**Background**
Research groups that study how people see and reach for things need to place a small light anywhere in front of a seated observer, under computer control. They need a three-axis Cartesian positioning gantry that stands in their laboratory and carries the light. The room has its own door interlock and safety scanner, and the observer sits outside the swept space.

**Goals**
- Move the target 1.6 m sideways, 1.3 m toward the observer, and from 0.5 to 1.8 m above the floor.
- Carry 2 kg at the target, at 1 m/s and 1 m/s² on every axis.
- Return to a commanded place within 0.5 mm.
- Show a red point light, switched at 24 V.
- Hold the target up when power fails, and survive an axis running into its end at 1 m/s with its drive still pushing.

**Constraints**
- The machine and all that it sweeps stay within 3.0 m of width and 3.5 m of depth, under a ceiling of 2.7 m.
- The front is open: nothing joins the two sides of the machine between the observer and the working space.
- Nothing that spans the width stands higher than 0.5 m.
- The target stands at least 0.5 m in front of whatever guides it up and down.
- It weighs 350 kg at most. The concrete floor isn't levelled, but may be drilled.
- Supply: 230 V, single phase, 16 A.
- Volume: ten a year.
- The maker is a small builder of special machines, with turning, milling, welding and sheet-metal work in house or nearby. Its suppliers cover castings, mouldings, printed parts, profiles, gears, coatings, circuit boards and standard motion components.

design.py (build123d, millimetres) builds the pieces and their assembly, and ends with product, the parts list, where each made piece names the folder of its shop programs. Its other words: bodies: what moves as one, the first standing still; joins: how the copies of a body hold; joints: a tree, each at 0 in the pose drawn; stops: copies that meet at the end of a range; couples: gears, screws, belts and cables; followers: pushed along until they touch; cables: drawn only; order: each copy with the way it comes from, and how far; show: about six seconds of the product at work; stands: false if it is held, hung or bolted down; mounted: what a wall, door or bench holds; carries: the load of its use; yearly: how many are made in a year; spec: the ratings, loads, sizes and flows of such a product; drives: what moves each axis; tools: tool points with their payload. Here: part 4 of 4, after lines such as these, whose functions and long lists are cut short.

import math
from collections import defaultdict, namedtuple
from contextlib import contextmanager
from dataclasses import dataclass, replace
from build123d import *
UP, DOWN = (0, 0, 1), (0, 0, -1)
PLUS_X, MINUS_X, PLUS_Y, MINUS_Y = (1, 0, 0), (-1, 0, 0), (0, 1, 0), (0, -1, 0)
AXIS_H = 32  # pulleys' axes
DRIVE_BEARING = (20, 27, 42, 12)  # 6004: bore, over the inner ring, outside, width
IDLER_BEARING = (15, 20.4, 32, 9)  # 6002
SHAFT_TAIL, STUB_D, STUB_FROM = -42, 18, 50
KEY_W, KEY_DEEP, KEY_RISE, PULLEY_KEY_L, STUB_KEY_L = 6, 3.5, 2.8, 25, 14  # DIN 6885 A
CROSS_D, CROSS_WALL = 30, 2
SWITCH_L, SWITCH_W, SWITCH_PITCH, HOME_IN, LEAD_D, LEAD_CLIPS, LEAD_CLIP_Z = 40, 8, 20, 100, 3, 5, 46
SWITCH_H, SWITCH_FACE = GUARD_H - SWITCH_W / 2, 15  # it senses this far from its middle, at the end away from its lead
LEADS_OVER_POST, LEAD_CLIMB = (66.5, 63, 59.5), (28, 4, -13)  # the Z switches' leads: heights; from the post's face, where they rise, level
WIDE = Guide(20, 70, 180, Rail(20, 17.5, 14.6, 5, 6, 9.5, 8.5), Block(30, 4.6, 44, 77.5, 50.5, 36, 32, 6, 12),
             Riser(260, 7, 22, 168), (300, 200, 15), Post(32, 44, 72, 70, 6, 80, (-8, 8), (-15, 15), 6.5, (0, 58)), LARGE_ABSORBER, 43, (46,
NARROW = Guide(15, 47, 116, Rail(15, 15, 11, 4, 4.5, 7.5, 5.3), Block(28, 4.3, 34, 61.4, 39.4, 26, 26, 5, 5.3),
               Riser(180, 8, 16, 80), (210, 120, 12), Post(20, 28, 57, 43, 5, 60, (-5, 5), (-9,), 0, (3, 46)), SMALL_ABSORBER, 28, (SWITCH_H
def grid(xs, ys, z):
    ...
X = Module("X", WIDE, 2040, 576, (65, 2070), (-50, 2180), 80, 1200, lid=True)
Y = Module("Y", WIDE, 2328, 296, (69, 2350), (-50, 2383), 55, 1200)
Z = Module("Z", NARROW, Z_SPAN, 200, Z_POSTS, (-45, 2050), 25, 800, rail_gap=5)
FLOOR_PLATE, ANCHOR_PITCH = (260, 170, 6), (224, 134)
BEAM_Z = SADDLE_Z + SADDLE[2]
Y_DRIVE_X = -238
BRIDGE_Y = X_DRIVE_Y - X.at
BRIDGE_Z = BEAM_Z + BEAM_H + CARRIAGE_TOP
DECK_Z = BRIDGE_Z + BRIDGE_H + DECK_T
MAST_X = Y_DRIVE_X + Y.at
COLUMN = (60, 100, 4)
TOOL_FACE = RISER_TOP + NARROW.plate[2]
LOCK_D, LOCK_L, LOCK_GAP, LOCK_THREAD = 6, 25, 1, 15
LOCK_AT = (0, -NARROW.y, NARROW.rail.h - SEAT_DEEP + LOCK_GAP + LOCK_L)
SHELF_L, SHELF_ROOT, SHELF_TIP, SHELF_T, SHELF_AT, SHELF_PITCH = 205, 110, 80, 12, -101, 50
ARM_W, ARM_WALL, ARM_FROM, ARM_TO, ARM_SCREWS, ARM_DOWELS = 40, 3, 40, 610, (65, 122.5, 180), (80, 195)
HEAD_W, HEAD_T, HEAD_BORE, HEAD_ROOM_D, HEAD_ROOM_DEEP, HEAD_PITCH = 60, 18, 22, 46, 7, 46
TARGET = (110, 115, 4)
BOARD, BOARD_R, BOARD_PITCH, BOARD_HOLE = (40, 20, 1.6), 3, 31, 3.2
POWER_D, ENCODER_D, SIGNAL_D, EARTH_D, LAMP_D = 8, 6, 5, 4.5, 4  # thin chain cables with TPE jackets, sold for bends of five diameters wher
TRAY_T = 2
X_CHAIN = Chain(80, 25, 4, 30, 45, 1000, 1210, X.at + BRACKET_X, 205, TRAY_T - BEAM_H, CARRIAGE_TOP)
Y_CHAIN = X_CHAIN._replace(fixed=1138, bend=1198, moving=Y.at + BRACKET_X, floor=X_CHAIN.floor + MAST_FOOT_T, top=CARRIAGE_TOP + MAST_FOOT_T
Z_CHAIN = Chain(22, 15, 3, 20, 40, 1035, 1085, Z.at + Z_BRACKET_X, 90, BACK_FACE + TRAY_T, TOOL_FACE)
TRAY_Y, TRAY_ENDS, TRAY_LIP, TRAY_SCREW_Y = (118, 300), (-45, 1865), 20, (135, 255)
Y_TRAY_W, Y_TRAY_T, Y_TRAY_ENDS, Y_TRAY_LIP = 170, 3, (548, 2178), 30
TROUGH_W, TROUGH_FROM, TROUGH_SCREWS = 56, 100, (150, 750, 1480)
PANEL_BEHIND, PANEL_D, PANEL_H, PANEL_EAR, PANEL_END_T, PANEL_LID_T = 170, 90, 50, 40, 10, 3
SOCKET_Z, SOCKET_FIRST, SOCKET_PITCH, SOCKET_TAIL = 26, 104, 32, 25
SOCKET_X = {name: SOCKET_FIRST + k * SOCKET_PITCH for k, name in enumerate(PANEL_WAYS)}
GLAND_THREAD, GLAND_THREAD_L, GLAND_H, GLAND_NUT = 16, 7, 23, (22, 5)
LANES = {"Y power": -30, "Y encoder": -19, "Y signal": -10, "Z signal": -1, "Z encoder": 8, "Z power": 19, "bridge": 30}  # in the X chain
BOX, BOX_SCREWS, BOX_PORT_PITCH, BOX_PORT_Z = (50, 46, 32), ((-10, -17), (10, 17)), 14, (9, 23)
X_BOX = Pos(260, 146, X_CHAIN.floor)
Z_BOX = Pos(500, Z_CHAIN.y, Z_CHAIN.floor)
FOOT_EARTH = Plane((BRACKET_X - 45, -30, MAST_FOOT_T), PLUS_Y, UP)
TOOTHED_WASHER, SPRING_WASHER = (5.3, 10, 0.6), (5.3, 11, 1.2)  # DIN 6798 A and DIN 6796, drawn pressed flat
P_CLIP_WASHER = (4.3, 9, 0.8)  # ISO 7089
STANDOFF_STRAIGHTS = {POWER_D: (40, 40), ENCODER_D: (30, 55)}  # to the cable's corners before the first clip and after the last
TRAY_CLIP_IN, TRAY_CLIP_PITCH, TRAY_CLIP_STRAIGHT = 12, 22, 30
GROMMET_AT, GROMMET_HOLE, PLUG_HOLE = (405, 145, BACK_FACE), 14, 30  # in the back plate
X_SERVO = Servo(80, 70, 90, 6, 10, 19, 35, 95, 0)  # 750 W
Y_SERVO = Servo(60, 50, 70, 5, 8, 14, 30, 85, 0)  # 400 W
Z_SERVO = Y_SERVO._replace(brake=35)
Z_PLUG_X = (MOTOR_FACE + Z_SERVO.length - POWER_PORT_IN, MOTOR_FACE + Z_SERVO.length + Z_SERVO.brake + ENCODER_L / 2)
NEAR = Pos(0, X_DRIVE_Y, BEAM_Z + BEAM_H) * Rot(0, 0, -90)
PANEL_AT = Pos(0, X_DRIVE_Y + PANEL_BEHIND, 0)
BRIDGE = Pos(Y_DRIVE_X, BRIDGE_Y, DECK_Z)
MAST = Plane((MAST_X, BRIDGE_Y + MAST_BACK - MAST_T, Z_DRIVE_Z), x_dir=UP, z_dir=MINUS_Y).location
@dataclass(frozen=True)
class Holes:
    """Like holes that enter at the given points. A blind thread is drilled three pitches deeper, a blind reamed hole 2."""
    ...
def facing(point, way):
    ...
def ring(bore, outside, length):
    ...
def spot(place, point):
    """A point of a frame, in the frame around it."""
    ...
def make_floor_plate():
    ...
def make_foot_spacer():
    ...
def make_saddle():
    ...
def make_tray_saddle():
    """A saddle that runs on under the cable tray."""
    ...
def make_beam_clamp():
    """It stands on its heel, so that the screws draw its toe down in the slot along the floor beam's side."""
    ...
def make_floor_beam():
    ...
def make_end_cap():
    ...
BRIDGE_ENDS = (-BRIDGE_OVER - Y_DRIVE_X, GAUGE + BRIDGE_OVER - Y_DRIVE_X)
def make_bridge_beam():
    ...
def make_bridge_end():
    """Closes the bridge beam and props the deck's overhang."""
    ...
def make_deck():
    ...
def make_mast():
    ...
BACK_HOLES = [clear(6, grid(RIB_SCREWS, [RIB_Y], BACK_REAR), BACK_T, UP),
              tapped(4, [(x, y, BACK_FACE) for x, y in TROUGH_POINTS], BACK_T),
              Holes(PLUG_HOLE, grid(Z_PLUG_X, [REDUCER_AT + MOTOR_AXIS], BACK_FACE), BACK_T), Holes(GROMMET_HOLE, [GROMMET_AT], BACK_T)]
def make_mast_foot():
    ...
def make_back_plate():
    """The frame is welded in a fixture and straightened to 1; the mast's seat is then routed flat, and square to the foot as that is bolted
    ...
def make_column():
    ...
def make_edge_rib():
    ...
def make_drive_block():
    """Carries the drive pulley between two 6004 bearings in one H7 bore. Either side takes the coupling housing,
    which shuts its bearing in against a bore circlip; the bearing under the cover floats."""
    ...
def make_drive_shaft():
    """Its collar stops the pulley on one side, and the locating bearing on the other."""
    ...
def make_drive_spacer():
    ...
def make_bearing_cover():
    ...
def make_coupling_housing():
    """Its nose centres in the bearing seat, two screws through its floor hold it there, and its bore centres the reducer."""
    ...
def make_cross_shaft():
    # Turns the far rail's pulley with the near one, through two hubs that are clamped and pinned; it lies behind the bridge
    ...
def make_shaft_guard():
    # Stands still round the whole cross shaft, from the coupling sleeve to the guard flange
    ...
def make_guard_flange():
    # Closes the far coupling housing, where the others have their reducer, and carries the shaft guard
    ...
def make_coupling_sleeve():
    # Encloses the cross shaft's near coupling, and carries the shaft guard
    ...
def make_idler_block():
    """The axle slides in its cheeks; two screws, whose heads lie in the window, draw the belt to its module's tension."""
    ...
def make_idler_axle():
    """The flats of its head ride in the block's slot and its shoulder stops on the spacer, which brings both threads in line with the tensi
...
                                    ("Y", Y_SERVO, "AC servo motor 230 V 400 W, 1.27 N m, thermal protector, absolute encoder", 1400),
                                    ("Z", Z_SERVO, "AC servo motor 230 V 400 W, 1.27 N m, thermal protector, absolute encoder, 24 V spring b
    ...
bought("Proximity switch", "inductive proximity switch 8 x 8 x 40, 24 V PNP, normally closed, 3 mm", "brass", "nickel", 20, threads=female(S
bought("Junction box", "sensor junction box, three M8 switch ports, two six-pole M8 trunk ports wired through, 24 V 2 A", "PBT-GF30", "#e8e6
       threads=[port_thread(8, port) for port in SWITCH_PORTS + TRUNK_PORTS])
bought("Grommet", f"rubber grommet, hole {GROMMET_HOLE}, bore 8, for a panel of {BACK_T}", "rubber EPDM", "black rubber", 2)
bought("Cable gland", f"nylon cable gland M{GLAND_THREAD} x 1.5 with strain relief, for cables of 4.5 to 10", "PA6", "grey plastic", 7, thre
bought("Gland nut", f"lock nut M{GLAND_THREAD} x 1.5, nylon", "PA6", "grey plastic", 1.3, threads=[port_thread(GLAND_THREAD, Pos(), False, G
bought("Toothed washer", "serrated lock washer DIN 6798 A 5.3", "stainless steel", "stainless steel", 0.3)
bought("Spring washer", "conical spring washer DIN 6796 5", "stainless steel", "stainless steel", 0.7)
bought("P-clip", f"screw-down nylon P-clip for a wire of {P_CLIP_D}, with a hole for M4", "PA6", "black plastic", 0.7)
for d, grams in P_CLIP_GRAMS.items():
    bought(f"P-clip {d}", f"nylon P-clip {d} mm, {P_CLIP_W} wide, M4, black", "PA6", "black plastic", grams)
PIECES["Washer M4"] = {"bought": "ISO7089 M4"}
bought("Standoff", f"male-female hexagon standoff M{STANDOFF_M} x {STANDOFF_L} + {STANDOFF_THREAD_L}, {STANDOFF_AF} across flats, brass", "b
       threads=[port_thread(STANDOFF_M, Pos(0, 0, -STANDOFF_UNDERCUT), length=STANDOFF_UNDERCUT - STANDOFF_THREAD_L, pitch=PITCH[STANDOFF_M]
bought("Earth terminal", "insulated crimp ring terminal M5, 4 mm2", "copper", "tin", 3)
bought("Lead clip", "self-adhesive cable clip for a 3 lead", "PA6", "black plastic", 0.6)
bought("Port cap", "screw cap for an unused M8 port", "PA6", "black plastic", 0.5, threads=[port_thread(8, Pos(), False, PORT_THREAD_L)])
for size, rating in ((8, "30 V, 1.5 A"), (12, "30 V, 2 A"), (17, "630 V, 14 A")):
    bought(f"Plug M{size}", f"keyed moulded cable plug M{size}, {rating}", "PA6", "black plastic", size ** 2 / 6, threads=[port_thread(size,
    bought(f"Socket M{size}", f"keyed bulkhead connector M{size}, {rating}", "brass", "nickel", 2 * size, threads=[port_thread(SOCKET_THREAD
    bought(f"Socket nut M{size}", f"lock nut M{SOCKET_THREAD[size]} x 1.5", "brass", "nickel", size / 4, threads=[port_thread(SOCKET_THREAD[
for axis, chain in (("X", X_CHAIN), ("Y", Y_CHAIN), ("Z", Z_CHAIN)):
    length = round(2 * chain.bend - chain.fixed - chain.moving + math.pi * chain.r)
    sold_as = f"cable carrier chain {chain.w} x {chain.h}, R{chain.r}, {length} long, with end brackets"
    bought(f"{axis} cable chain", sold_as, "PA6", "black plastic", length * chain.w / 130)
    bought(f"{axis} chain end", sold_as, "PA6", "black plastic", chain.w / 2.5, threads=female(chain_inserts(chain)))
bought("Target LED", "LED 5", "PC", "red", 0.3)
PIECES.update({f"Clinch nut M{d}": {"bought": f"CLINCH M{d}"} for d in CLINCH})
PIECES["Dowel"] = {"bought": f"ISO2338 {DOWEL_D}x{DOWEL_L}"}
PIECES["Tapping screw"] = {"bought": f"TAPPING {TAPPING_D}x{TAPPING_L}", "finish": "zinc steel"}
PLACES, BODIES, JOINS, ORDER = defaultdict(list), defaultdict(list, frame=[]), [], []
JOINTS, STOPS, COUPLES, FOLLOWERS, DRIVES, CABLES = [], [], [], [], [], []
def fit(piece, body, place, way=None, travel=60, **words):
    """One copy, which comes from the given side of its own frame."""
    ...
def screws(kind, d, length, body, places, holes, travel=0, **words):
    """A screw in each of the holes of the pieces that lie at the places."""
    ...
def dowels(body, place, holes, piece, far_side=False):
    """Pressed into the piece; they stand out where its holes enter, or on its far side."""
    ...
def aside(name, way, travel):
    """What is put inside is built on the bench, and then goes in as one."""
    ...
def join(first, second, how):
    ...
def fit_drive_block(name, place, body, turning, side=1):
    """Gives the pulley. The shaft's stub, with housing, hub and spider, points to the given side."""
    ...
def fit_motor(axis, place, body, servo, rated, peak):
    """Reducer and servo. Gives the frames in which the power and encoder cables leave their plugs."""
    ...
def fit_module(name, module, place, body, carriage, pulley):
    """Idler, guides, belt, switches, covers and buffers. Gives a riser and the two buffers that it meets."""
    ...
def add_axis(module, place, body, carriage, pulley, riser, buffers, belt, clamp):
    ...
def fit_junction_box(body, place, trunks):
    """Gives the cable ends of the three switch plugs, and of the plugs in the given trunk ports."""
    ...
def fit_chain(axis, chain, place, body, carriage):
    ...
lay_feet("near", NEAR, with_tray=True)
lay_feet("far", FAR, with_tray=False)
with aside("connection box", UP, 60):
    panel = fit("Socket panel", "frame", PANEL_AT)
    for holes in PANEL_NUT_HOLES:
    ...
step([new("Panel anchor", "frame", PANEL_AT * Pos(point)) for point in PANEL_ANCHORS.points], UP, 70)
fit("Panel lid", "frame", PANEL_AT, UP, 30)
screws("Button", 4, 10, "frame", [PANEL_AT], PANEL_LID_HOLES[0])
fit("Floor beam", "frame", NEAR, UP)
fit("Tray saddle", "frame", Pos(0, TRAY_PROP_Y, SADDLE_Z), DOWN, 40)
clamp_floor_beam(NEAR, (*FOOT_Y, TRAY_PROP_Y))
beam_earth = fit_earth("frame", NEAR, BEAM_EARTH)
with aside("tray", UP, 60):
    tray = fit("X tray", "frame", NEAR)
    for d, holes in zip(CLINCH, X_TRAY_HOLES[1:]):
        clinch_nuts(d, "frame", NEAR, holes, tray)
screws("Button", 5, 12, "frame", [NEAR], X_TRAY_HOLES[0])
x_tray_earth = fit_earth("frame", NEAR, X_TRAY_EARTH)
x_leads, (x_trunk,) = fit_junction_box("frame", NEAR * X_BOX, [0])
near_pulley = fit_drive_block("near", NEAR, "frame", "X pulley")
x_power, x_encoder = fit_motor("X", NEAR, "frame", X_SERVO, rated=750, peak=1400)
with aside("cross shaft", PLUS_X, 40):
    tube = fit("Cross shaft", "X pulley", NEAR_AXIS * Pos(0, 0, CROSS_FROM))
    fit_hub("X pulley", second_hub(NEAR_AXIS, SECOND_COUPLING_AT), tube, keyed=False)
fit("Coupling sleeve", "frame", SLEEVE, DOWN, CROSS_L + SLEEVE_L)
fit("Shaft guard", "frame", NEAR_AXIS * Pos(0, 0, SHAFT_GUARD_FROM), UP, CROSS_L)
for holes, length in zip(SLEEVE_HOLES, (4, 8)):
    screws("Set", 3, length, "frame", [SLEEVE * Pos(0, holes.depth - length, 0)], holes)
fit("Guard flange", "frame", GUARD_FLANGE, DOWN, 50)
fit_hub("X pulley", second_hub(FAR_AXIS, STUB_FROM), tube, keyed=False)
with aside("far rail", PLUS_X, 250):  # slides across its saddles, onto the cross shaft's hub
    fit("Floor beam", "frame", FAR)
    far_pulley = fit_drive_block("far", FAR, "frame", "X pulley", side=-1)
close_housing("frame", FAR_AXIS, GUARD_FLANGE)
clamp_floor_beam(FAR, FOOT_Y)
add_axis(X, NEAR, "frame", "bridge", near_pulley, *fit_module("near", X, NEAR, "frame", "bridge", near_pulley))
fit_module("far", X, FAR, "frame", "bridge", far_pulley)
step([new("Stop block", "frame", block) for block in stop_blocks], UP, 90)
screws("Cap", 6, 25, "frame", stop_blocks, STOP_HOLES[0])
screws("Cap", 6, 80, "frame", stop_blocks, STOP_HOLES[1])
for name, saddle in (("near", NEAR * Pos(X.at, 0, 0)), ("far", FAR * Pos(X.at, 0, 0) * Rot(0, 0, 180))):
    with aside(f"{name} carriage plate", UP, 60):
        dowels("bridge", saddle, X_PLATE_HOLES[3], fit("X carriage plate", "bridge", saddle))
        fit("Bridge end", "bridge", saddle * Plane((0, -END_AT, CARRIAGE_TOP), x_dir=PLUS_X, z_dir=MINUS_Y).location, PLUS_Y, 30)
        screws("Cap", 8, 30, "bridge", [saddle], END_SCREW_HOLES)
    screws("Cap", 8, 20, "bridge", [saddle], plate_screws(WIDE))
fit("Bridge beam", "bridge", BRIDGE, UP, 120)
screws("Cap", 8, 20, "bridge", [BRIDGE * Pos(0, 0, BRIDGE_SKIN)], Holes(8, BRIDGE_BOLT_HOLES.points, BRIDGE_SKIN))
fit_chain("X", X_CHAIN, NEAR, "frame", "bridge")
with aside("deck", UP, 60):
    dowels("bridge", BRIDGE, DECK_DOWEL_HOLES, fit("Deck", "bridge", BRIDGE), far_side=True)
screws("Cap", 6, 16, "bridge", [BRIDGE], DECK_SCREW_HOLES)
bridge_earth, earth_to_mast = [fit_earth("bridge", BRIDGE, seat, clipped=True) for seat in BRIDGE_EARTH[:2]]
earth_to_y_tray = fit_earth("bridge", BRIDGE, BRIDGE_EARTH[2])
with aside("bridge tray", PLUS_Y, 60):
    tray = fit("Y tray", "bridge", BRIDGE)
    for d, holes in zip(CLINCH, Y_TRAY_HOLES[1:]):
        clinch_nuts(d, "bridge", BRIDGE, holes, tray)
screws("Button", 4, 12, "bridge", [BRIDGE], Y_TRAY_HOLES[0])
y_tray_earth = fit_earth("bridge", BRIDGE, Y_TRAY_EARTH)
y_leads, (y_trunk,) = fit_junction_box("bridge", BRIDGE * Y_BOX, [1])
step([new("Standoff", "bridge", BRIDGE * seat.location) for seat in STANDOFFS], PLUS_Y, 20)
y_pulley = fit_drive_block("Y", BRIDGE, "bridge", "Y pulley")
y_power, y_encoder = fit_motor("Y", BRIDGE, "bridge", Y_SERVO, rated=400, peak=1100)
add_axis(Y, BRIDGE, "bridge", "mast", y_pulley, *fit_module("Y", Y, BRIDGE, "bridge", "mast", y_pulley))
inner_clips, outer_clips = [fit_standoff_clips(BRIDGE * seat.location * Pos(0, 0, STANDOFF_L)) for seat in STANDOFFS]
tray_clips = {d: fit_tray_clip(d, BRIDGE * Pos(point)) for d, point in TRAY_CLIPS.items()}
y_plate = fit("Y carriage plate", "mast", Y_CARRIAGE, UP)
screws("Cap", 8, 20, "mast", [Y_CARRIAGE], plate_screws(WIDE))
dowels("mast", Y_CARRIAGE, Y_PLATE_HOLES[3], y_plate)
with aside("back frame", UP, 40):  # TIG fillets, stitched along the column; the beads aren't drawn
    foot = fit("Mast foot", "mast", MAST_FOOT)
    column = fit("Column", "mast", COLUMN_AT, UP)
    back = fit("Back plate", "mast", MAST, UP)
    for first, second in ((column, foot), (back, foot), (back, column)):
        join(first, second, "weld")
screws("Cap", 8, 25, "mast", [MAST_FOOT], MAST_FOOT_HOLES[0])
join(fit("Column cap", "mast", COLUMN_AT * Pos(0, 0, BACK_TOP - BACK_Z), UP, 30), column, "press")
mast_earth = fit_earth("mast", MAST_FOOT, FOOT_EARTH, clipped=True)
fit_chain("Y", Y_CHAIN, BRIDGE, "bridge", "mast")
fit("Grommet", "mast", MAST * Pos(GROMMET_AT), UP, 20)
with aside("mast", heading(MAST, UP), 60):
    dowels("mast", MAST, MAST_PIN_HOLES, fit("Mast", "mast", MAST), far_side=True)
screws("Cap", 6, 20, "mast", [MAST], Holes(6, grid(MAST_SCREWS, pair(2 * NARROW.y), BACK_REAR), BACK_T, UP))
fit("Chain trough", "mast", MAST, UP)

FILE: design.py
screws("Button", 4, 8, "mast", [MAST], Holes(4, grid(TROUGH_SCREWS, [Z_CHAIN.y], Z_CHAIN.floor), TRAY_T))
z_leads, (z_trunk, z_lamp) = fit_junction_box("mast", MAST * Z_BOX, [0, 1])
z_pulley = fit_drive_block("Z", MAST, "mast", "Z pulley")
z_power, z_encoder = fit_motor("Z", MAST, "mast", Z_SERVO, rated=400, peak=1100)
add_axis(Z, MAST, "mast", "arm", z_pulley, *fit_module("Z", Z, MAST, "mast", "arm", z_pulley))
fit("Edge rib", "mast", MAST, UP)
screws("Cap", 6, 20, "mast", [MAST], BACK_HOLES[0])

# ---------------------------------------------------------------- The arm and its target
Z_CARRIAGE = MAST * Pos(Z.at, 0, 0)
ARM = Z_CARRIAGE * Plane((SHELF_AT, 0, TOOL_FACE), x_dir=UP, z_dir=PLUS_X).location
HEAD = ARM * Plane((ARM_TO, 0, -ARM_W / 2), x_dir=PLUS_Y, z_dir=PLUS_X).location
BOARD_AT, TARGET_AT = HEAD * Pos(0, 0, HEAD_T - HEAD_ROOM_DEEP), HEAD * Pos(0, 0, HEAD_T)
with aside("arm", MINUS_Y, 60):
    fit("Z carriage plate", "arm", Z_CARRIAGE)
    dowels("arm", ARM, SHELF_HOLES[2], fit("Shelf", "arm", ARM, PLUS_X), far_side=True)
    screws("Countersunk", 6, 25, "arm", [Z_CARRIAGE], SHELF_SCREW_HOLES)
    fit("Gusset", "arm", ARM * Pos(0, 0, SHELF_T) * Rot(90, 0, 0), PLUS_X, 220)
    screws("Countersunk", 6, 25, "arm", [Z_CARRIAGE], GUSSET_SCREW_HOLES)
    with aside("capped tube", DOWN, 60):
        tube = fit("Arm", "arm", ARM)
        join(fit("Arm cap", "arm", ARM * facing((ARM_FROM, 0, -ARM_W / 2), MINUS_X), UP, 20), tube, "press")
    screws("Cap", 6, 30, "arm", [ARM], Holes(6, grid(ARM_SCREWS, [0], -ARM_W), ARM_W, UP, sink=(12, ARM_W - ARM_WALL)))
screws("Cap", 8, 20, "arm", [Z_CARRIAGE], plate_screws(NARROW))
fit("Lock screw", "arm", Z_CARRIAGE * Pos(LOCK_AT), UP, 75)  # drawn slack, clear of the rail
fit("Target head", "arm", HEAD, UP)
for holes in ARM_SIDE_HOLES:
    screws("Button", 4, 8, "arm", [ARM], holes)
with aside("lamp board", MINUS_Y, 30):
    board = fit("Target board", "arm", BOARD_AT)
    join(fit("Target LED", "arm", BOARD_AT * Pos(0, 0, BOARD[2]), UP, 15), board, "solder")
screws("Button", 3, 8, "arm", [BOARD_AT], BOARD_HOLES[0])
fit("Target plate", "arm", TARGET_AT, UP, 30)
screws("Countersunk", 4, 12, "arm", [TARGET_AT], TARGET_HOLES[0])
fit_chain("Z", Z_CHAIN, MAST, "mast", "arm")


# ================================================================ Cables
LOOM_X = MAST_X + FOOT_EARTH.origin.X
X_LOW, RAMP, IN_LANE = X_CHAIN.floor + X_CHAIN.h / 2, (45 - PANEL_BEHIND, TRAY_ENDS[0] - 15), 120  # the cables rise from the box to the tray


def via(body, place, *points):
    return [(body, Vector(spot(place, point)), None) for point in points]


def leaving(body, plug, length):
    """From a plug straight out to the first corner."""
    return via(body, plug, (0, 0, 0), (0, 0, length))

def in_chain(chain, place, body, carriage, lane):
    """From the chain's fixed end round its bend to its moving end."""
    y, low = chain.y + lane, chain.floor + chain.h / 2
    corners = [(body, chain.fixed, low), (body, chain.bend + chain.r, low), (body, chain.bend + chain.r, low + 2 * chain.r), (carriage, chain.moving, low + 2 * chain.r)]
    return [(on, Vector(spot(place, (x, y, z))), chain.r) for on, x, z in corners]


def cable(d, corners, finish="black rubber"):
    """A cable along straights, with a bend of four diameters, or the chain's, at each corner."""
    through = []
    for k, (body, at, radius) in enumerate(corners):
        before = (at - corners[k - 1][1]).normalized() if k else None
        after = (corners[k + 1][1] - at).normalized() if k + 1 < len(corners) else before
        before = after if before is None else before
        reach = (radius or 4 * d) * math.tan(math.radians(before.get_angle(after)) / 2)
        for point, way in ((at - before * reach, before), (at + after * reach, after)):
            if not through or (point - Vector(through[-1][1])).length > 1:
                through.append([body, [round(v, 2) for v in point], [round(v, 4) for v in way]])
    CABLES.append({"d": d, "finish": finish, "through": through})


def from_socket(name, x=RAMP[0]):
    """Across the connection box and out through its gland, to the first corner."""
    return via("frame", PANEL_AT, *grid([SOCKET_X[name]], (PANEL_D - SOCKET_TAIL, -PANEL_BEHIND - x), SOCKET_Z))


def to_bridge(name):
    """Onto the tray, along it and through the X chain."""
    y = X_CHAIN.y + LANES[name]
    return via("frame", NEAR, (RAMP[1], y + (SOCKET_X[name] - y) / 4, X_LOW), (IN_LANE, y, X_LOW)) + in_chain(X_CHAIN, NEAR, "frame", "bridge", LANES[name])


def rising(name, y, z):
    """Up from the X chain's moving end, behind the bridge."""
    x, high = X_CHAIN.y + LANES[name], BEAM_Z + TRAY_T + X_CHAIN.h / 2 + 2 * X_CHAIN.r
    return via("bridge", Pos(), (x, y, high), (x, y, z))


def to_mast(name, clip, lane, rise):
    """Through both chains and the clip between them, and up to where it turns forward over the mast's foot."""
    y, low = BRIDGE_Y + Y_CHAIN.y + lane, DECK_Z + Y_CHAIN.floor + Y_CHAIN.h / 2
    return (from_socket(name) + to_bridge(name) + rising(name, y, clip.position.Z) + via("bridge", clip, *grid((-TRAY_CLIP_STRAIGHT, 0, TRAY_CLIP_STRAIGHT), [0], 0))
            + via("bridge", Pos(), (Y_DRIVE_X + Y_CHAIN.fixed - TRAY_CLIP_STRAIGHT, y, low)) + in_chain(Y_CHAIN, BRIDGE, "bridge", "mast", lane)
            + via("mast", Pos(), (LOOM_X, y, low + 2 * Y_CHAIN.r), (LOOM_X, y, low + 2 * Y_CHAIN.r + rise)))


def switch_lead(module, k):
    """From a switch along the guard, to the gap in front of the first buffer post; on the mast, up to that post's top."""
    start, y, z = module.switches[k] - SWITCH_L / 2, module.guide.half + 2, module.guide.leads[k]
    drop = [(start - 10, y, SWITCH_H), (start - 40, y, z)] if z < SWITCH_H else []
    if k == 2:  # the long one lies in clips as far as the home switch
        drop[1:] = [(start - 40, y, LEAD_CLIP_Z), (module.switches[1] + 60, y, LEAD_CLIP_Z), (module.switches[1], y, z)]
    way_out = zip(LEAD_CLIMB, (z, LEADS_OVER_POST[k], LEADS_OVER_POST[k])) if module is Z else [(10, z)]
    return [(start, y, SWITCH_H), *drop, *[(module.posts[0] + x, y, height) for x, height in way_out]]


for name, d, plug in (("X power", POWER_D, x_power), ("X encoder", ENCODER_D, x_encoder)):
    x = RAMP[0] + 15
    cable(d, from_socket(name, x) + via("frame", NEAR, (x, SOCKET_X[name], AXIS_H)) + leaving("frame", plug, SOCKET_X[name] - 70 - plug.position.X)[::-1])
y = X_BOX.position.Y - BOX_PORT_PITCH / 2
cable(SIGNAL_D, from_socket("X signal") + via("frame", NEAR, (RAMP[1], y, X_LOW), (IN_LANE, y, X_CHAIN.floor + BOX_PORT_Z[1])) + leaving("frame", x_trunk, 20)[::-1])
for name, d, plug, behind, loop in (("Y power", POWER_D, y_power, 200, Y_DRIVE_X - 110), ("Y encoder", ENCODER_D, y_encoder, 215, Y_DRIVE_X - 125)):
    out = leaving("bridge", plug, 42 if d == POWER_D else 62)
    y, low, inner, outer, (before, after) = BRIDGE_Y + behind, BRIDGE_Z + 15, inner_clips[d], outer_clips[d], STANDOFF_STRAIGHTS[d]
    cable(d, from_socket(name) + to_bridge(name) + rising(name, y, inner.position.Z)
          + via("bridge", inner, (-before, 0, 0), (0, 0, 0)) + via("bridge", outer, (0, 0, 0), (after, 0, 0))
          + via("bridge", Pos(), (loop, y, low), (loop, out[-1][1].Y, out[-1][1].Z)) + out[::-1], "dark grey rubber")
out = leaving("bridge", y_trunk, X_CHAIN.y + LANES["Y signal"] - y_trunk.position.X)
cable(SIGNAL_D, from_socket("Y signal") + to_bridge("Y signal") + rising("Y signal", BRIDGE_Y + 180, y_trunk.position.Z) + out[::-1])
for name, d, plug, lane, rise in (("Z power", POWER_D, z_power, -14, 75), ("Z encoder", ENCODER_D, z_encoder, 0, 85)):
    cable(d, to_mast(name, tray_clips[d], lane, rise) + leaving("mast", plug, 40)[::-1])
loom, (x, y, z), front = to_mast("Z signal", tray_clips[SIGNAL_D], 14, 95), GROMMET_AT, Z_CHAIN.floor + BOX_PORT_Z[1]
cable(SIGNAL_D, loom + via("mast", MAST, (Z_PLUG_X[1] + 35, y, z - 35), (x, y, z - 35), (x, y, front), (x, Z_CHAIN.y, front)) + via("mast", z_trunk, (0, 0, 0)))
for module, place, body, plugs in ((X, NEAR, "frame", x_leads), (Y, BRIDGE, "bridge", y_leads[::-1]), (Z, MAST, "mast", z_leads)):
    for k, plug in enumerate(plugs):
        lead, end = switch_lead(module, k), spot(place.inverse() * plug, (0, 0, 0))
        x, _, z = lead[-1]
        down = BRIDGE_ENDS[0] + 30 - 5 * k if module is Y else x  # on the bridge they first pass its end plate
        corners = dict.fromkeys([(x, end[1], z), (down, end[1], z), (down, *end[1:]), end])
        cable(LEAD_D, via(body, place, *lead, *corners), "#b89a1e rubber")
EARTH_FINISH = "#5f9a2a rubber"
cable(EARTH_D, leaving("frame", earth_to_beam, beam_earth.position.Z - earth_to_beam.position.Z) + via("frame", beam_earth, (0, 0, 0)), EARTH_FINISH)
cable(EARTH_D, leaving("frame", earth_to_tray, 25) + leaving("frame", x_tray_earth, 45)[::-1], EARTH_FINISH)
cable(EARTH_D, leaving("frame", earth_to_bridge, 25) + to_bridge("bridge") + rising("bridge", BRIDGE_Y + 170, bridge_earth.position.Z)
      + leaving("bridge", bridge_earth, bridge_earth.position.X - X_CHAIN.y - LANES["bridge"])[::-1], EARTH_FINISH)
cable(EARTH_D, leaving("bridge", earth_to_y_tray, 12) + leaving("bridge", y_tray_earth, 58)[::-1], EARTH_FINISH)
chain_way = in_chain(Y_CHAIN, BRIDGE, "bridge", "mast", -28)
cable(EARTH_D, leaving("bridge", earth_to_mast, 30) + [("bridge", Vector(Y_DRIVE_X + Y_TRAY_ENDS[0] - 20, *tuple(chain_way[0][1])[1:]), None)] + chain_way
      + [("mast", Vector(LOOM_X, *tuple(chain_way[-1][1])[1:]), None)] + leaving("mast", mast_earth, 125)[::-1], EARTH_FINISH)
# The lamp's two-core lead ends in a keyed two-pole plug on the board's back, which isn't drawn
lamp_x, lamp_z = Z.at + SHELF_AT - ARM_W / 2, Z_CHAIN.floor + Z_CHAIN.h / 2 + 2 * Z_CHAIN.r
slack = via("mast", MAST, (Z_CHAIN.fixed - 155, Z_CHAIN.y + 45, 14), (Z_CHAIN.fixed - 35, Z_CHAIN.y, Z_CHAIN.floor + Z_CHAIN.h / 2))  # a loop below the chain
cable(LAMP_D, leaving("mast", z_lamp, 200) + slack + in_chain(Z_CHAIN, MAST, "mast", "arm", 0)
      + via("arm", MAST, (Z_CHAIN.moving - 20, Z_CHAIN.y, lamp_z), (Z.at - 10, NARROW.plate[1] / 2 + 8, TOOL_FACE + 10), (lamp_x, NARROW.plate[1] / 2 + 8, TOOL_FACE + 10), (lamp_x, 0, TOOL_FACE + 10))
      + via("arm", BOARD_AT, (0, 0, -80), (0, -5, -30), (0, -5, 0)), "grey rubber")


def copies(piece, shape):
    return [place * shape for place in PLACES[piece]]


if __name__ == "__main__":
    assembly = Compound(children=[
        *copies("Floor plate", make_floor_plate()),  # Floor plate
        *copies("Foot spacer", make_foot_spacer()),  # Foot spacer
        *copies("Saddle", make_saddle()),  # Saddle
        *copies("Tray saddle", make_tray_saddle()),  # Tray saddle
        *copies("Floor beam", make_floor_beam()),  # Floor beam
        *copies("Beam clamp", make_beam_clamp()),  # Beam clamp
        *copies("End cap", make_end_cap()),  # End cap
        *copies("Drive block", make_drive_block()),  # Drive block
        *copies("Drive shaft", make_drive_shaft()),  # Drive shaft
        *copies("Drive spacer", make_drive_spacer()),  # Drive spacer
        *copies("Bearing cover", make_bearing_cover()),  # Bearing cover
        *copies("Coupling housing", make_coupling_housing()),  # Coupling housing
        *copies("Coupling sleeve", make_coupling_sleeve()),  # Coupling sleeve
        *copies("X tray", make_x_tray()),  # X tray
        *copies("Socket panel", make_socket_panel()),  # Socket panel
        *copies("Panel end", make_panel_end()),  # Panel end
        *copies("Panel lid", make_panel_lid()),  # Panel lid
        *copies("Cross shaft", make_cross_shaft()),  # Cross shaft
        *copies("Shaft guard", make_shaft_guard()),  # Shaft guard
        *copies("Guard flange", make_guard_flange()),  # Guard flange
        *copies("Idler block", make_idler_block()),  # Idler block
        *copies("Idler spacer", make_idler_spacer()),  # Idler spacer
        *copies("Idler axle", make_idler_axle()),  # Idler axle
        *copies("Riser 20", make_riser(WIDE)),  # Riser 20
        *copies("X guard", make_guard(X)),  # X guard
        *copies("Belt tongue 20", make_belt_tongue(WIDE)),  # Belt tongue 20
        *copies("Belt clamp", make_belt_clamp()),  # Belt clamp
        *copies("X cover", make_cover(X)),  # X cover
        *copies("X lid", make_x_lid()),  # X lid
        *copies("Buffer post 20", make_buffer_post(WIDE)),  # Buffer post 20
        *copies("Stop block", make_stop_block()),  # Stop block
        *copies("X carriage plate", make_x_carriage_plate()),  # X carriage plate
        *copies("Bridge end", make_bridge_end()),  # Bridge end
        *copies("Bridge beam", make_bridge_beam()),  # Bridge beam
        *copies("Chain bracket", make_chain_bracket()),  # Chain bracket
        *copies("Deck", make_deck()),  # Deck
        *copies("Y tray", make_y_tray()),  # Y tray
        *copies("Y guard", make_guard(Y)),  # Y guard
        *copies("Y cover", make_cover(Y)),  # Y cover
        *copies("Y carriage plate", make_y_carriage_plate()),  # Y carriage plate
        *copies("Mast foot", make_mast_foot()),  # Mast foot
        *copies("Column", make_column()),  # Column
        *copies("Back plate", make_back_plate()),  # Back plate
        *copies("Mast", make_mast()),  # Mast
        *copies("Edge rib", make_edge_rib()),  # Edge rib
        *copies("Chain trough", make_chain_trough()),  # Chain trough
        *copies("Top idler block", make_idler_block()),  # Top idler block
        *copies("Riser 15", make_riser(NARROW)),  # Riser 15
        *copies("Z guard", make_guard(Z)),  # Z guard
        *copies("Belt tongue 15", make_belt_tongue(NARROW)),  # Belt tongue 15
        *copies("Z cover", make_cover(Z)),  # Z cover
        *copies("Buffer post 15", make_buffer_post(NARROW)),  # Buffer post 15
        *copies("Z carriage plate", make_z_carriage_plate()),  # Z carriage plate
        *copies("Shelf", make_shelf()),  # Shelf
        *copies("Gusset", make_gusset()),  # Gusset
        *copies("Arm", make_arm()),  # Arm
        *copies("Target head", make_target_head()),  # Target head
        *copies("Target board", make_target_board()),  # Target board
        *copies("Target plate", make_target_plate()),  # Target plate
        *copies("Z chain bracket", make_z_chain_bracket()),  # Z chain bracket
        *copies("Mount base", make_mount_base()),  # Mount base
        *copies("Mount top", make_mount_top()),  # Mount top
        *copies("Floor anchor", make_anchor(FLOOR_PLATE[2])),  # Floor anchor
        *copies("Panel anchor", make_anchor(TRAY_T)),  # Panel anchor
        *copies("Drive pulley", make_drive_pulley()),  # Drive pulley
        *copies("Pulley key", make_key(PULLEY_KEY_L)),  # Pulley key
        *copies("Drive bearing inner", make_inner_ring(DRIVE_BEARING)),  # Drive bearing inner
        *copies("Drive bearing outer", make_outer_ring(DRIVE_BEARING)),  # Drive bearing outer
        *copies("Circlip", make_circlip()),  # Circlip
        *copies("Bore circlip", make_bore_circlip()),  # Bore circlip
        *copies("Hub key", make_key(STUB_KEY_L)),  # Hub key
        *copies("Keyed hub", make_hub(STUB_D, keyed=True)),  # Keyed hub
        *copies("Spider", make_spider()),  # Spider
        *copies("Hole plug", make_hole_plug()),  # Hole plug
        *copies("Reducer case 80", make_reducer_case(X_SERVO, twin=True)),  # Reducer case 80
        *copies("Reducer output 80", make_reducer_output(twin=True)),  # Reducer output 80
        *copies("Reducer input 80", make_reducer_input(X_SERVO)),  # Reducer input 80
        *copies("X motor rotor", make_rotor(X_SERVO)),  # X motor rotor
        *copies("X motor stator", make_stator(X_SERVO)),  # X motor stator
        *copies("X motor encoder", make_encoder(X_SERVO)),  # X motor encoder
        *copies("Plug M17", make_plug(17)),  # Plug M17
        *copies("Plug M12", make_plug(12)),  # Plug M12
        *copies("Earth terminal", make_earth_terminal()),  # Earth terminal
        *copies("Toothed washer", ring(*TOOTHED_WASHER)),  # Toothed washer
        *copies("Spring washer", ring(*SPRING_WASHER)),  # Spring washer
        *copies("P-clip", make_p_clip()),  # P-clip
        *copies("P-clip 8", make_cable_clip(POWER_D)),  # P-clip 8
        *copies("P-clip 6", make_cable_clip(ENCODER_D)),  # P-clip 6
        *copies("P-clip 5", make_cable_clip(SIGNAL_D)),  # P-clip 5
        *copies("Washer M4", ring(*P_CLIP_WASHER)),  # Washer M4
        *copies("Standoff", make_standoff()),  # Standoff
        *copies("Clinch nut M4", make_clinch_nut(4)),  # Clinch nut M4
        *copies("Clinch nut M5", make_clinch_nut(5)),  # Clinch nut M5
        *copies("Socket M17", make_socket(17)),  # Socket M17
        *copies("Socket nut M17", make_socket_nut(17)),  # Socket nut M17
        *copies("Socket M12", make_socket(12)),  # Socket M12
        *copies("Socket nut M12", make_socket_nut(12)),  # Socket nut M12
        *copies("Socket M8", make_socket(8)),  # Socket M8
        *copies("Socket nut M8", make_socket_nut(8)),  # Socket nut M8
        *copies("Cable gland", make_gland()),  # Cable gland
        *copies("Gland nut", make_thin_nut(GLAND_THREAD, *GLAND_NUT)),  # Gland nut
        *copies("Junction box", make_junction_box()),  # Junction box
        *copies("Port cap", make_port_cap()),  # Port cap
        *copies("Plug M8", make_plug(8)),  # Plug M8
        *copies("Tube hub", make_hub(CROSS_D, keyed=False)),  # Tube hub
        *copies("Spring pin", make_spring_pin()),  # Spring pin
        *copies("Idler pulley", make_idler_pulley()),  # Idler pulley
        *copies("Idler bearing inner", make_inner_ring(IDLER_BEARING)),  # Idler bearing inner
        *copies("Idler bearing outer", make_outer_ring(IDLER_BEARING)),  # Idler bearing outer
        *copies("X rail", make_rail(X)),  # X rail
        *copies("X runner block", make_runner_block(X.guide)),  # X runner block
        *copies("Proximity switch", make_switch()),  # Proximity switch
        *copies("Lead clip", make_lead_clip()),  # Lead clip
        *copies("X belt", make_belt(X)),  # X belt
        *copies("Tapping screw", make_tapping_screw()),  # Tapping screw
        *copies("Shock absorber", make_shock_absorber(WIDE)),  # Shock absorber
        *copies("Absorber rod", make_absorber_rod(WIDE)),  # Absorber rod
        *copies("Absorber nut", make_absorber_nut(WIDE)),  # Absorber nut
        *copies("X cable chain", make_chain(X_CHAIN)),  # X cable chain
        *copies("X chain end", make_chain_end(X_CHAIN)),  # X chain end
        *copies("Reducer case 60", make_reducer_case(Y_SERVO, twin=False)),  # Reducer case 60
        *copies("Reducer output 60", make_reducer_output(twin=False)),  # Reducer output 60
        *copies("Reducer input 60", make_reducer_input(Y_SERVO)),  # Reducer input 60
        *copies("Y motor rotor", make_rotor(Y_SERVO)),  # Y motor rotor
        *copies("Y motor stator", make_stator(Y_SERVO)),  # Y motor stator
        *copies("Y motor encoder", make_encoder(Y_SERVO)),  # Y motor encoder
        *copies("Y rail", make_rail(Y)),  # Y rail
        *copies("Y runner block", make_runner_block(Y.guide)),  # Y runner block
        *copies("Y belt", make_belt(Y)),  # Y belt
        *copies("Dowel", make_dowel()),  # Dowel
        *copies("Column cap", make_tube_plug(*COLUMN)),  # Column cap
        *copies("Y cable chain", make_chain(Y_CHAIN)),  # Y cable chain
        *copies("Y chain end", make_chain_end(Y_CHAIN)),  # Y chain end
        *copies("Grommet", make_grommet()),  # Grommet
        *copies("Z motor rotor", make_rotor(Z_SERVO)),  # Z motor rotor
        *copies("Z motor stator", make_stator(Z_SERVO)),  # Z motor stator
        *copies("Z motor encoder", make_encoder(Z_SERVO)),  # Z motor encoder
        *copies("Z motor brake", make_brake(Z_SERVO)),  # Z motor brake
        *copies("Z rail", make_rail(Z)),  # Z rail
        *copies("Z runner block", make_runner_block(Z.guide)),  # Z runner block
        *copies("Z belt", make_belt(Z)),  # Z belt
        *copies("Z shock absorber", make_shock_absorber(NARROW)),  # Z shock absorber
        *copies("Z absorber rod", make_absorber_rod(NARROW)),  # Z absorber rod
        *copies("Z absorber nut", make_absorber_nut(NARROW)),  # Z absorber nut
        *copies("Arm cap", make_tube_plug(ARM_W, ARM_W, ARM_WALL, hole=8)),  # Arm cap
        *copies("Lock screw", make_set_screw(LOCK_D, LOCK_L)),  # Lock screw
        *copies("Target LED", make_led()),  # Target LED
        *copies("Z cable chain", make_chain(Z_CHAIN)),  # Z cable chain
        *copies("Z chain end", make_chain_end(Z_CHAIN)),  # Z chain end
        *copies("Countersunk screw M6x16", make_countersunk_screw(6, 16)),  # Countersunk screw M6x16
        *copies("Cap screw M8x50", make_cap_screw(8, 50)),  # Cap screw M8x50
        *copies("Cap screw M6x25", make_cap_screw(6, 25)),  # Cap screw M6x25
        *copies("Button screw M4x12", make_button_screw(4, 12)),  # Button screw M4x12
        *copies("Button screw M5x12", make_button_screw(5, 12)),  # Button screw M5x12
        *copies("Cap screw M5x16", make_cap_screw(5, 16)),  # Cap screw M5x16
        *copies("Cap screw M6x60", make_cap_screw(6, 60)),  # Cap screw M6x60
        *copies("Cap screw M6x20", make_cap_screw(6, 20)),  # Cap screw M6x20
        *copies("Cap screw M5x90", make_cap_screw(5, 90)),  # Cap screw M5x90
        *copies("Set screw M3x4", make_set_screw(3, 4)),  # Set screw M3x4
        *copies("Set screw M3x8", make_set_screw(3, 8)),  # Set screw M3x8
        *copies("Button screw M5x10", make_button_screw(5, 10)),  # Button screw M5x10
        *copies("Button screw M4x10", make_button_screw(4, 10)),  # Button screw M4x10
        *copies("Button screw M4x8", make_button_screw(4, 8)),  # Button screw M4x8
        *copies("Cap screw M4x40", make_cap_screw(4, 40)),  # Cap screw M4x40
        *copies("Cap screw M5x50", make_cap_screw(5, 50)),  # Cap screw M5x50
        *copies("Cap screw M5x12", make_cap_screw(5, 12)),  # Cap screw M5x12
        *copies("Button screw M3x8", make_button_screw(3, 8)),  # Button screw M3x8
        *copies("Button screw M3x12", make_button_screw(3, 12)),  # Button screw M3x12
        *copies("Cap screw M5x30", make_cap_screw(5, 30)),  # Cap screw M5x30
        *copies("Cap screw M6x80", make_cap_screw(6, 80)),  # Cap screw M6x80
        *copies("Cap screw M8x30", make_cap_screw(8, 30)),  # Cap screw M8x30
        *copies("Cap screw M8x20", make_cap_screw(8, 20)),  # Cap screw M8x20

        *copies("Button screw M4x16", make_button_screw(4, 16)),  # Button screw M4x16
        *copies("Cap screw M6x16", make_cap_screw(6, 16)),  # Cap screw M6x16
        *copies("Cap screw M5x20", make_cap_screw(5, 20)),  # Cap screw M5x20
        *copies("Cap screw M8x25", make_cap_screw(8, 25)),  # Cap screw M8x25
        *copies("Cap screw M4x16", make_cap_screw(4, 16)),  # Cap screw M4x16
        *copies("Cap screw M4x12", make_cap_screw(4, 12)),  # Cap screw M4x12
        *copies("Cap screw M5x25", make_cap_screw(5, 25)),  # Cap screw M5x25
        *copies("Cap screw M5x60", make_cap_screw(5, 60)),  # Cap screw M5x60
        *copies("Countersunk screw M6x25", make_countersunk_screw(6, 25)),  # Countersunk screw M6x25
        *copies("Cap screw M6x30", make_cap_screw(6, 30)),  # Cap screw M6x30
        *copies("Countersunk screw M4x12", make_countersunk_screw(4, 12)),  # Countersunk screw M4x12
    ])

product = {
    "name": "Three-axis Cartesian positioning gantry",
    "yearly": 10,
    "pieces": PIECES,
    "bodies": BODIES,
    "joins": JOINS,
    "joints": JOINTS,
    "stops": STOPS,
    "couples": COUPLES,
    "followers": FOLLOWERS,
    # 2.39 and 1.27 N m through 10:1 at 90 %, on a pitch radius of 28, give 768 and 408 N.
    # The drives limit the peaks to 39 N m on X and 31 on Y and Z, within the reducers' rated 40 and the couplings' 60.
    # The Z brake holds 460 N against 71 N. Rated forces hold to 3000 rpm, 0.88 m/s, and are 12 % less at 1 m/s
    "drives": DRIVES,
    "tools": [{"on": "Target plate-1", "at": spot(TARGET_AT, (0, 0, TARGET[2])), "payload_kg": 2}],
    # The cabinet stands apart and is left out; its cables plug into the back of the connection box. What it holds is assumed.
    # Rails: 230 V, 16 A from the mains, through a breaker and the stop relay's two contactors, to three servo drives;
    #        24 V, 2.5 A for brake, switches and target; 5 V, 0.3 A from each drive for its encoder.
    # X motor, 4.8 A (14 A peak): X drive, cable "X power", 4 x 0.75 mm2 with earth, M17 14 A. Encoder: cable "X encoder".
    # Y motor, 2.8 A (8.5 A peak): Y drive, cable "Y power", 4 x 0.75 mm2, through the X chain. Encoder: cable "Y encoder".
    # Z motor, 2.8 A (8.5 A peak), and its brake, 0.3 A from the Z drive's brake output: cable "Z power", 4 x 0.5 + 2 x 0.25 mm2,
    #        through the X and Y chains. Encoder: cable "Z encoder".
    # Each drive has its own breaker, and trips on overload or when its motor's thermal protector, on two cores of the encoder cable, opens.
    # Earth: each motor by its power cable; the cabinet's earth lead goes to the box's rear earth screw, and 4 mm2 wires bond floor beam, both trays, bridge and mast to it.
    # Two limit switches and a home switch on each axis: junction box, cable "X signal", "Y signal" or "Z signal", to that drive's inputs.
    #        These cables and the trunk ports have six poles: 1 is 24 V, 2 lower limit, 3 is 0 V, 4 home, 5 upper limit, 6 target.
    # Target LED, 5 mA: a 24 V controller output, poles 6 and 3 of "Z signal", the mast box's second trunk port, and a lead through the Z chain and the arm.
    # The stop relay has three two-channel inputs: the stop buttons at the operator's and the observer's seats, the interlock of the room's door, and a safety laser scanner.
    # When one opens, the drives brake to rest, then lose power, and the Z brake closes. With the door open they run only at 250 mm/s, under an enabling switch.
    "cables": CABLES,
    "order": ORDER,
    # The carriages run open. The scanner, on the room's wall, watches all that they and the target sweep, which reaches 580 past the rails' front ends; the observer sits outside its field.
    "show": [{"move": {"Y": 500, "Z": 600}, "seconds": 1.4}, {"light": True, "seconds": 0.4},
             {"move": {"X": 750, "Y": 1020, "Z": 830}, "seconds": 1.6},
             {"move": {"X": 350, "Y": 700, "Z": 250}, "seconds": 1.4},
             {"move": {"X": 0, "Y": 0, "Z": 0}, "seconds": 1.4}],
    "carries": [{"on": ["Target plate-1"], "newtons": 20}],
    "stands": False,
    "mounted": [name for name in BODIES["frame"] if name.startswith(("Floor plate", "Floor anchor", "Socket panel", "Panel anchor"))],
    # The mass is an estimate: 155 kg for four modules with their drives, and 115 kg for levelling mounts, support beams and the mast's back frame.
    "spec": {"grams": 270000, "volts": 230, "watts": 1550},
}
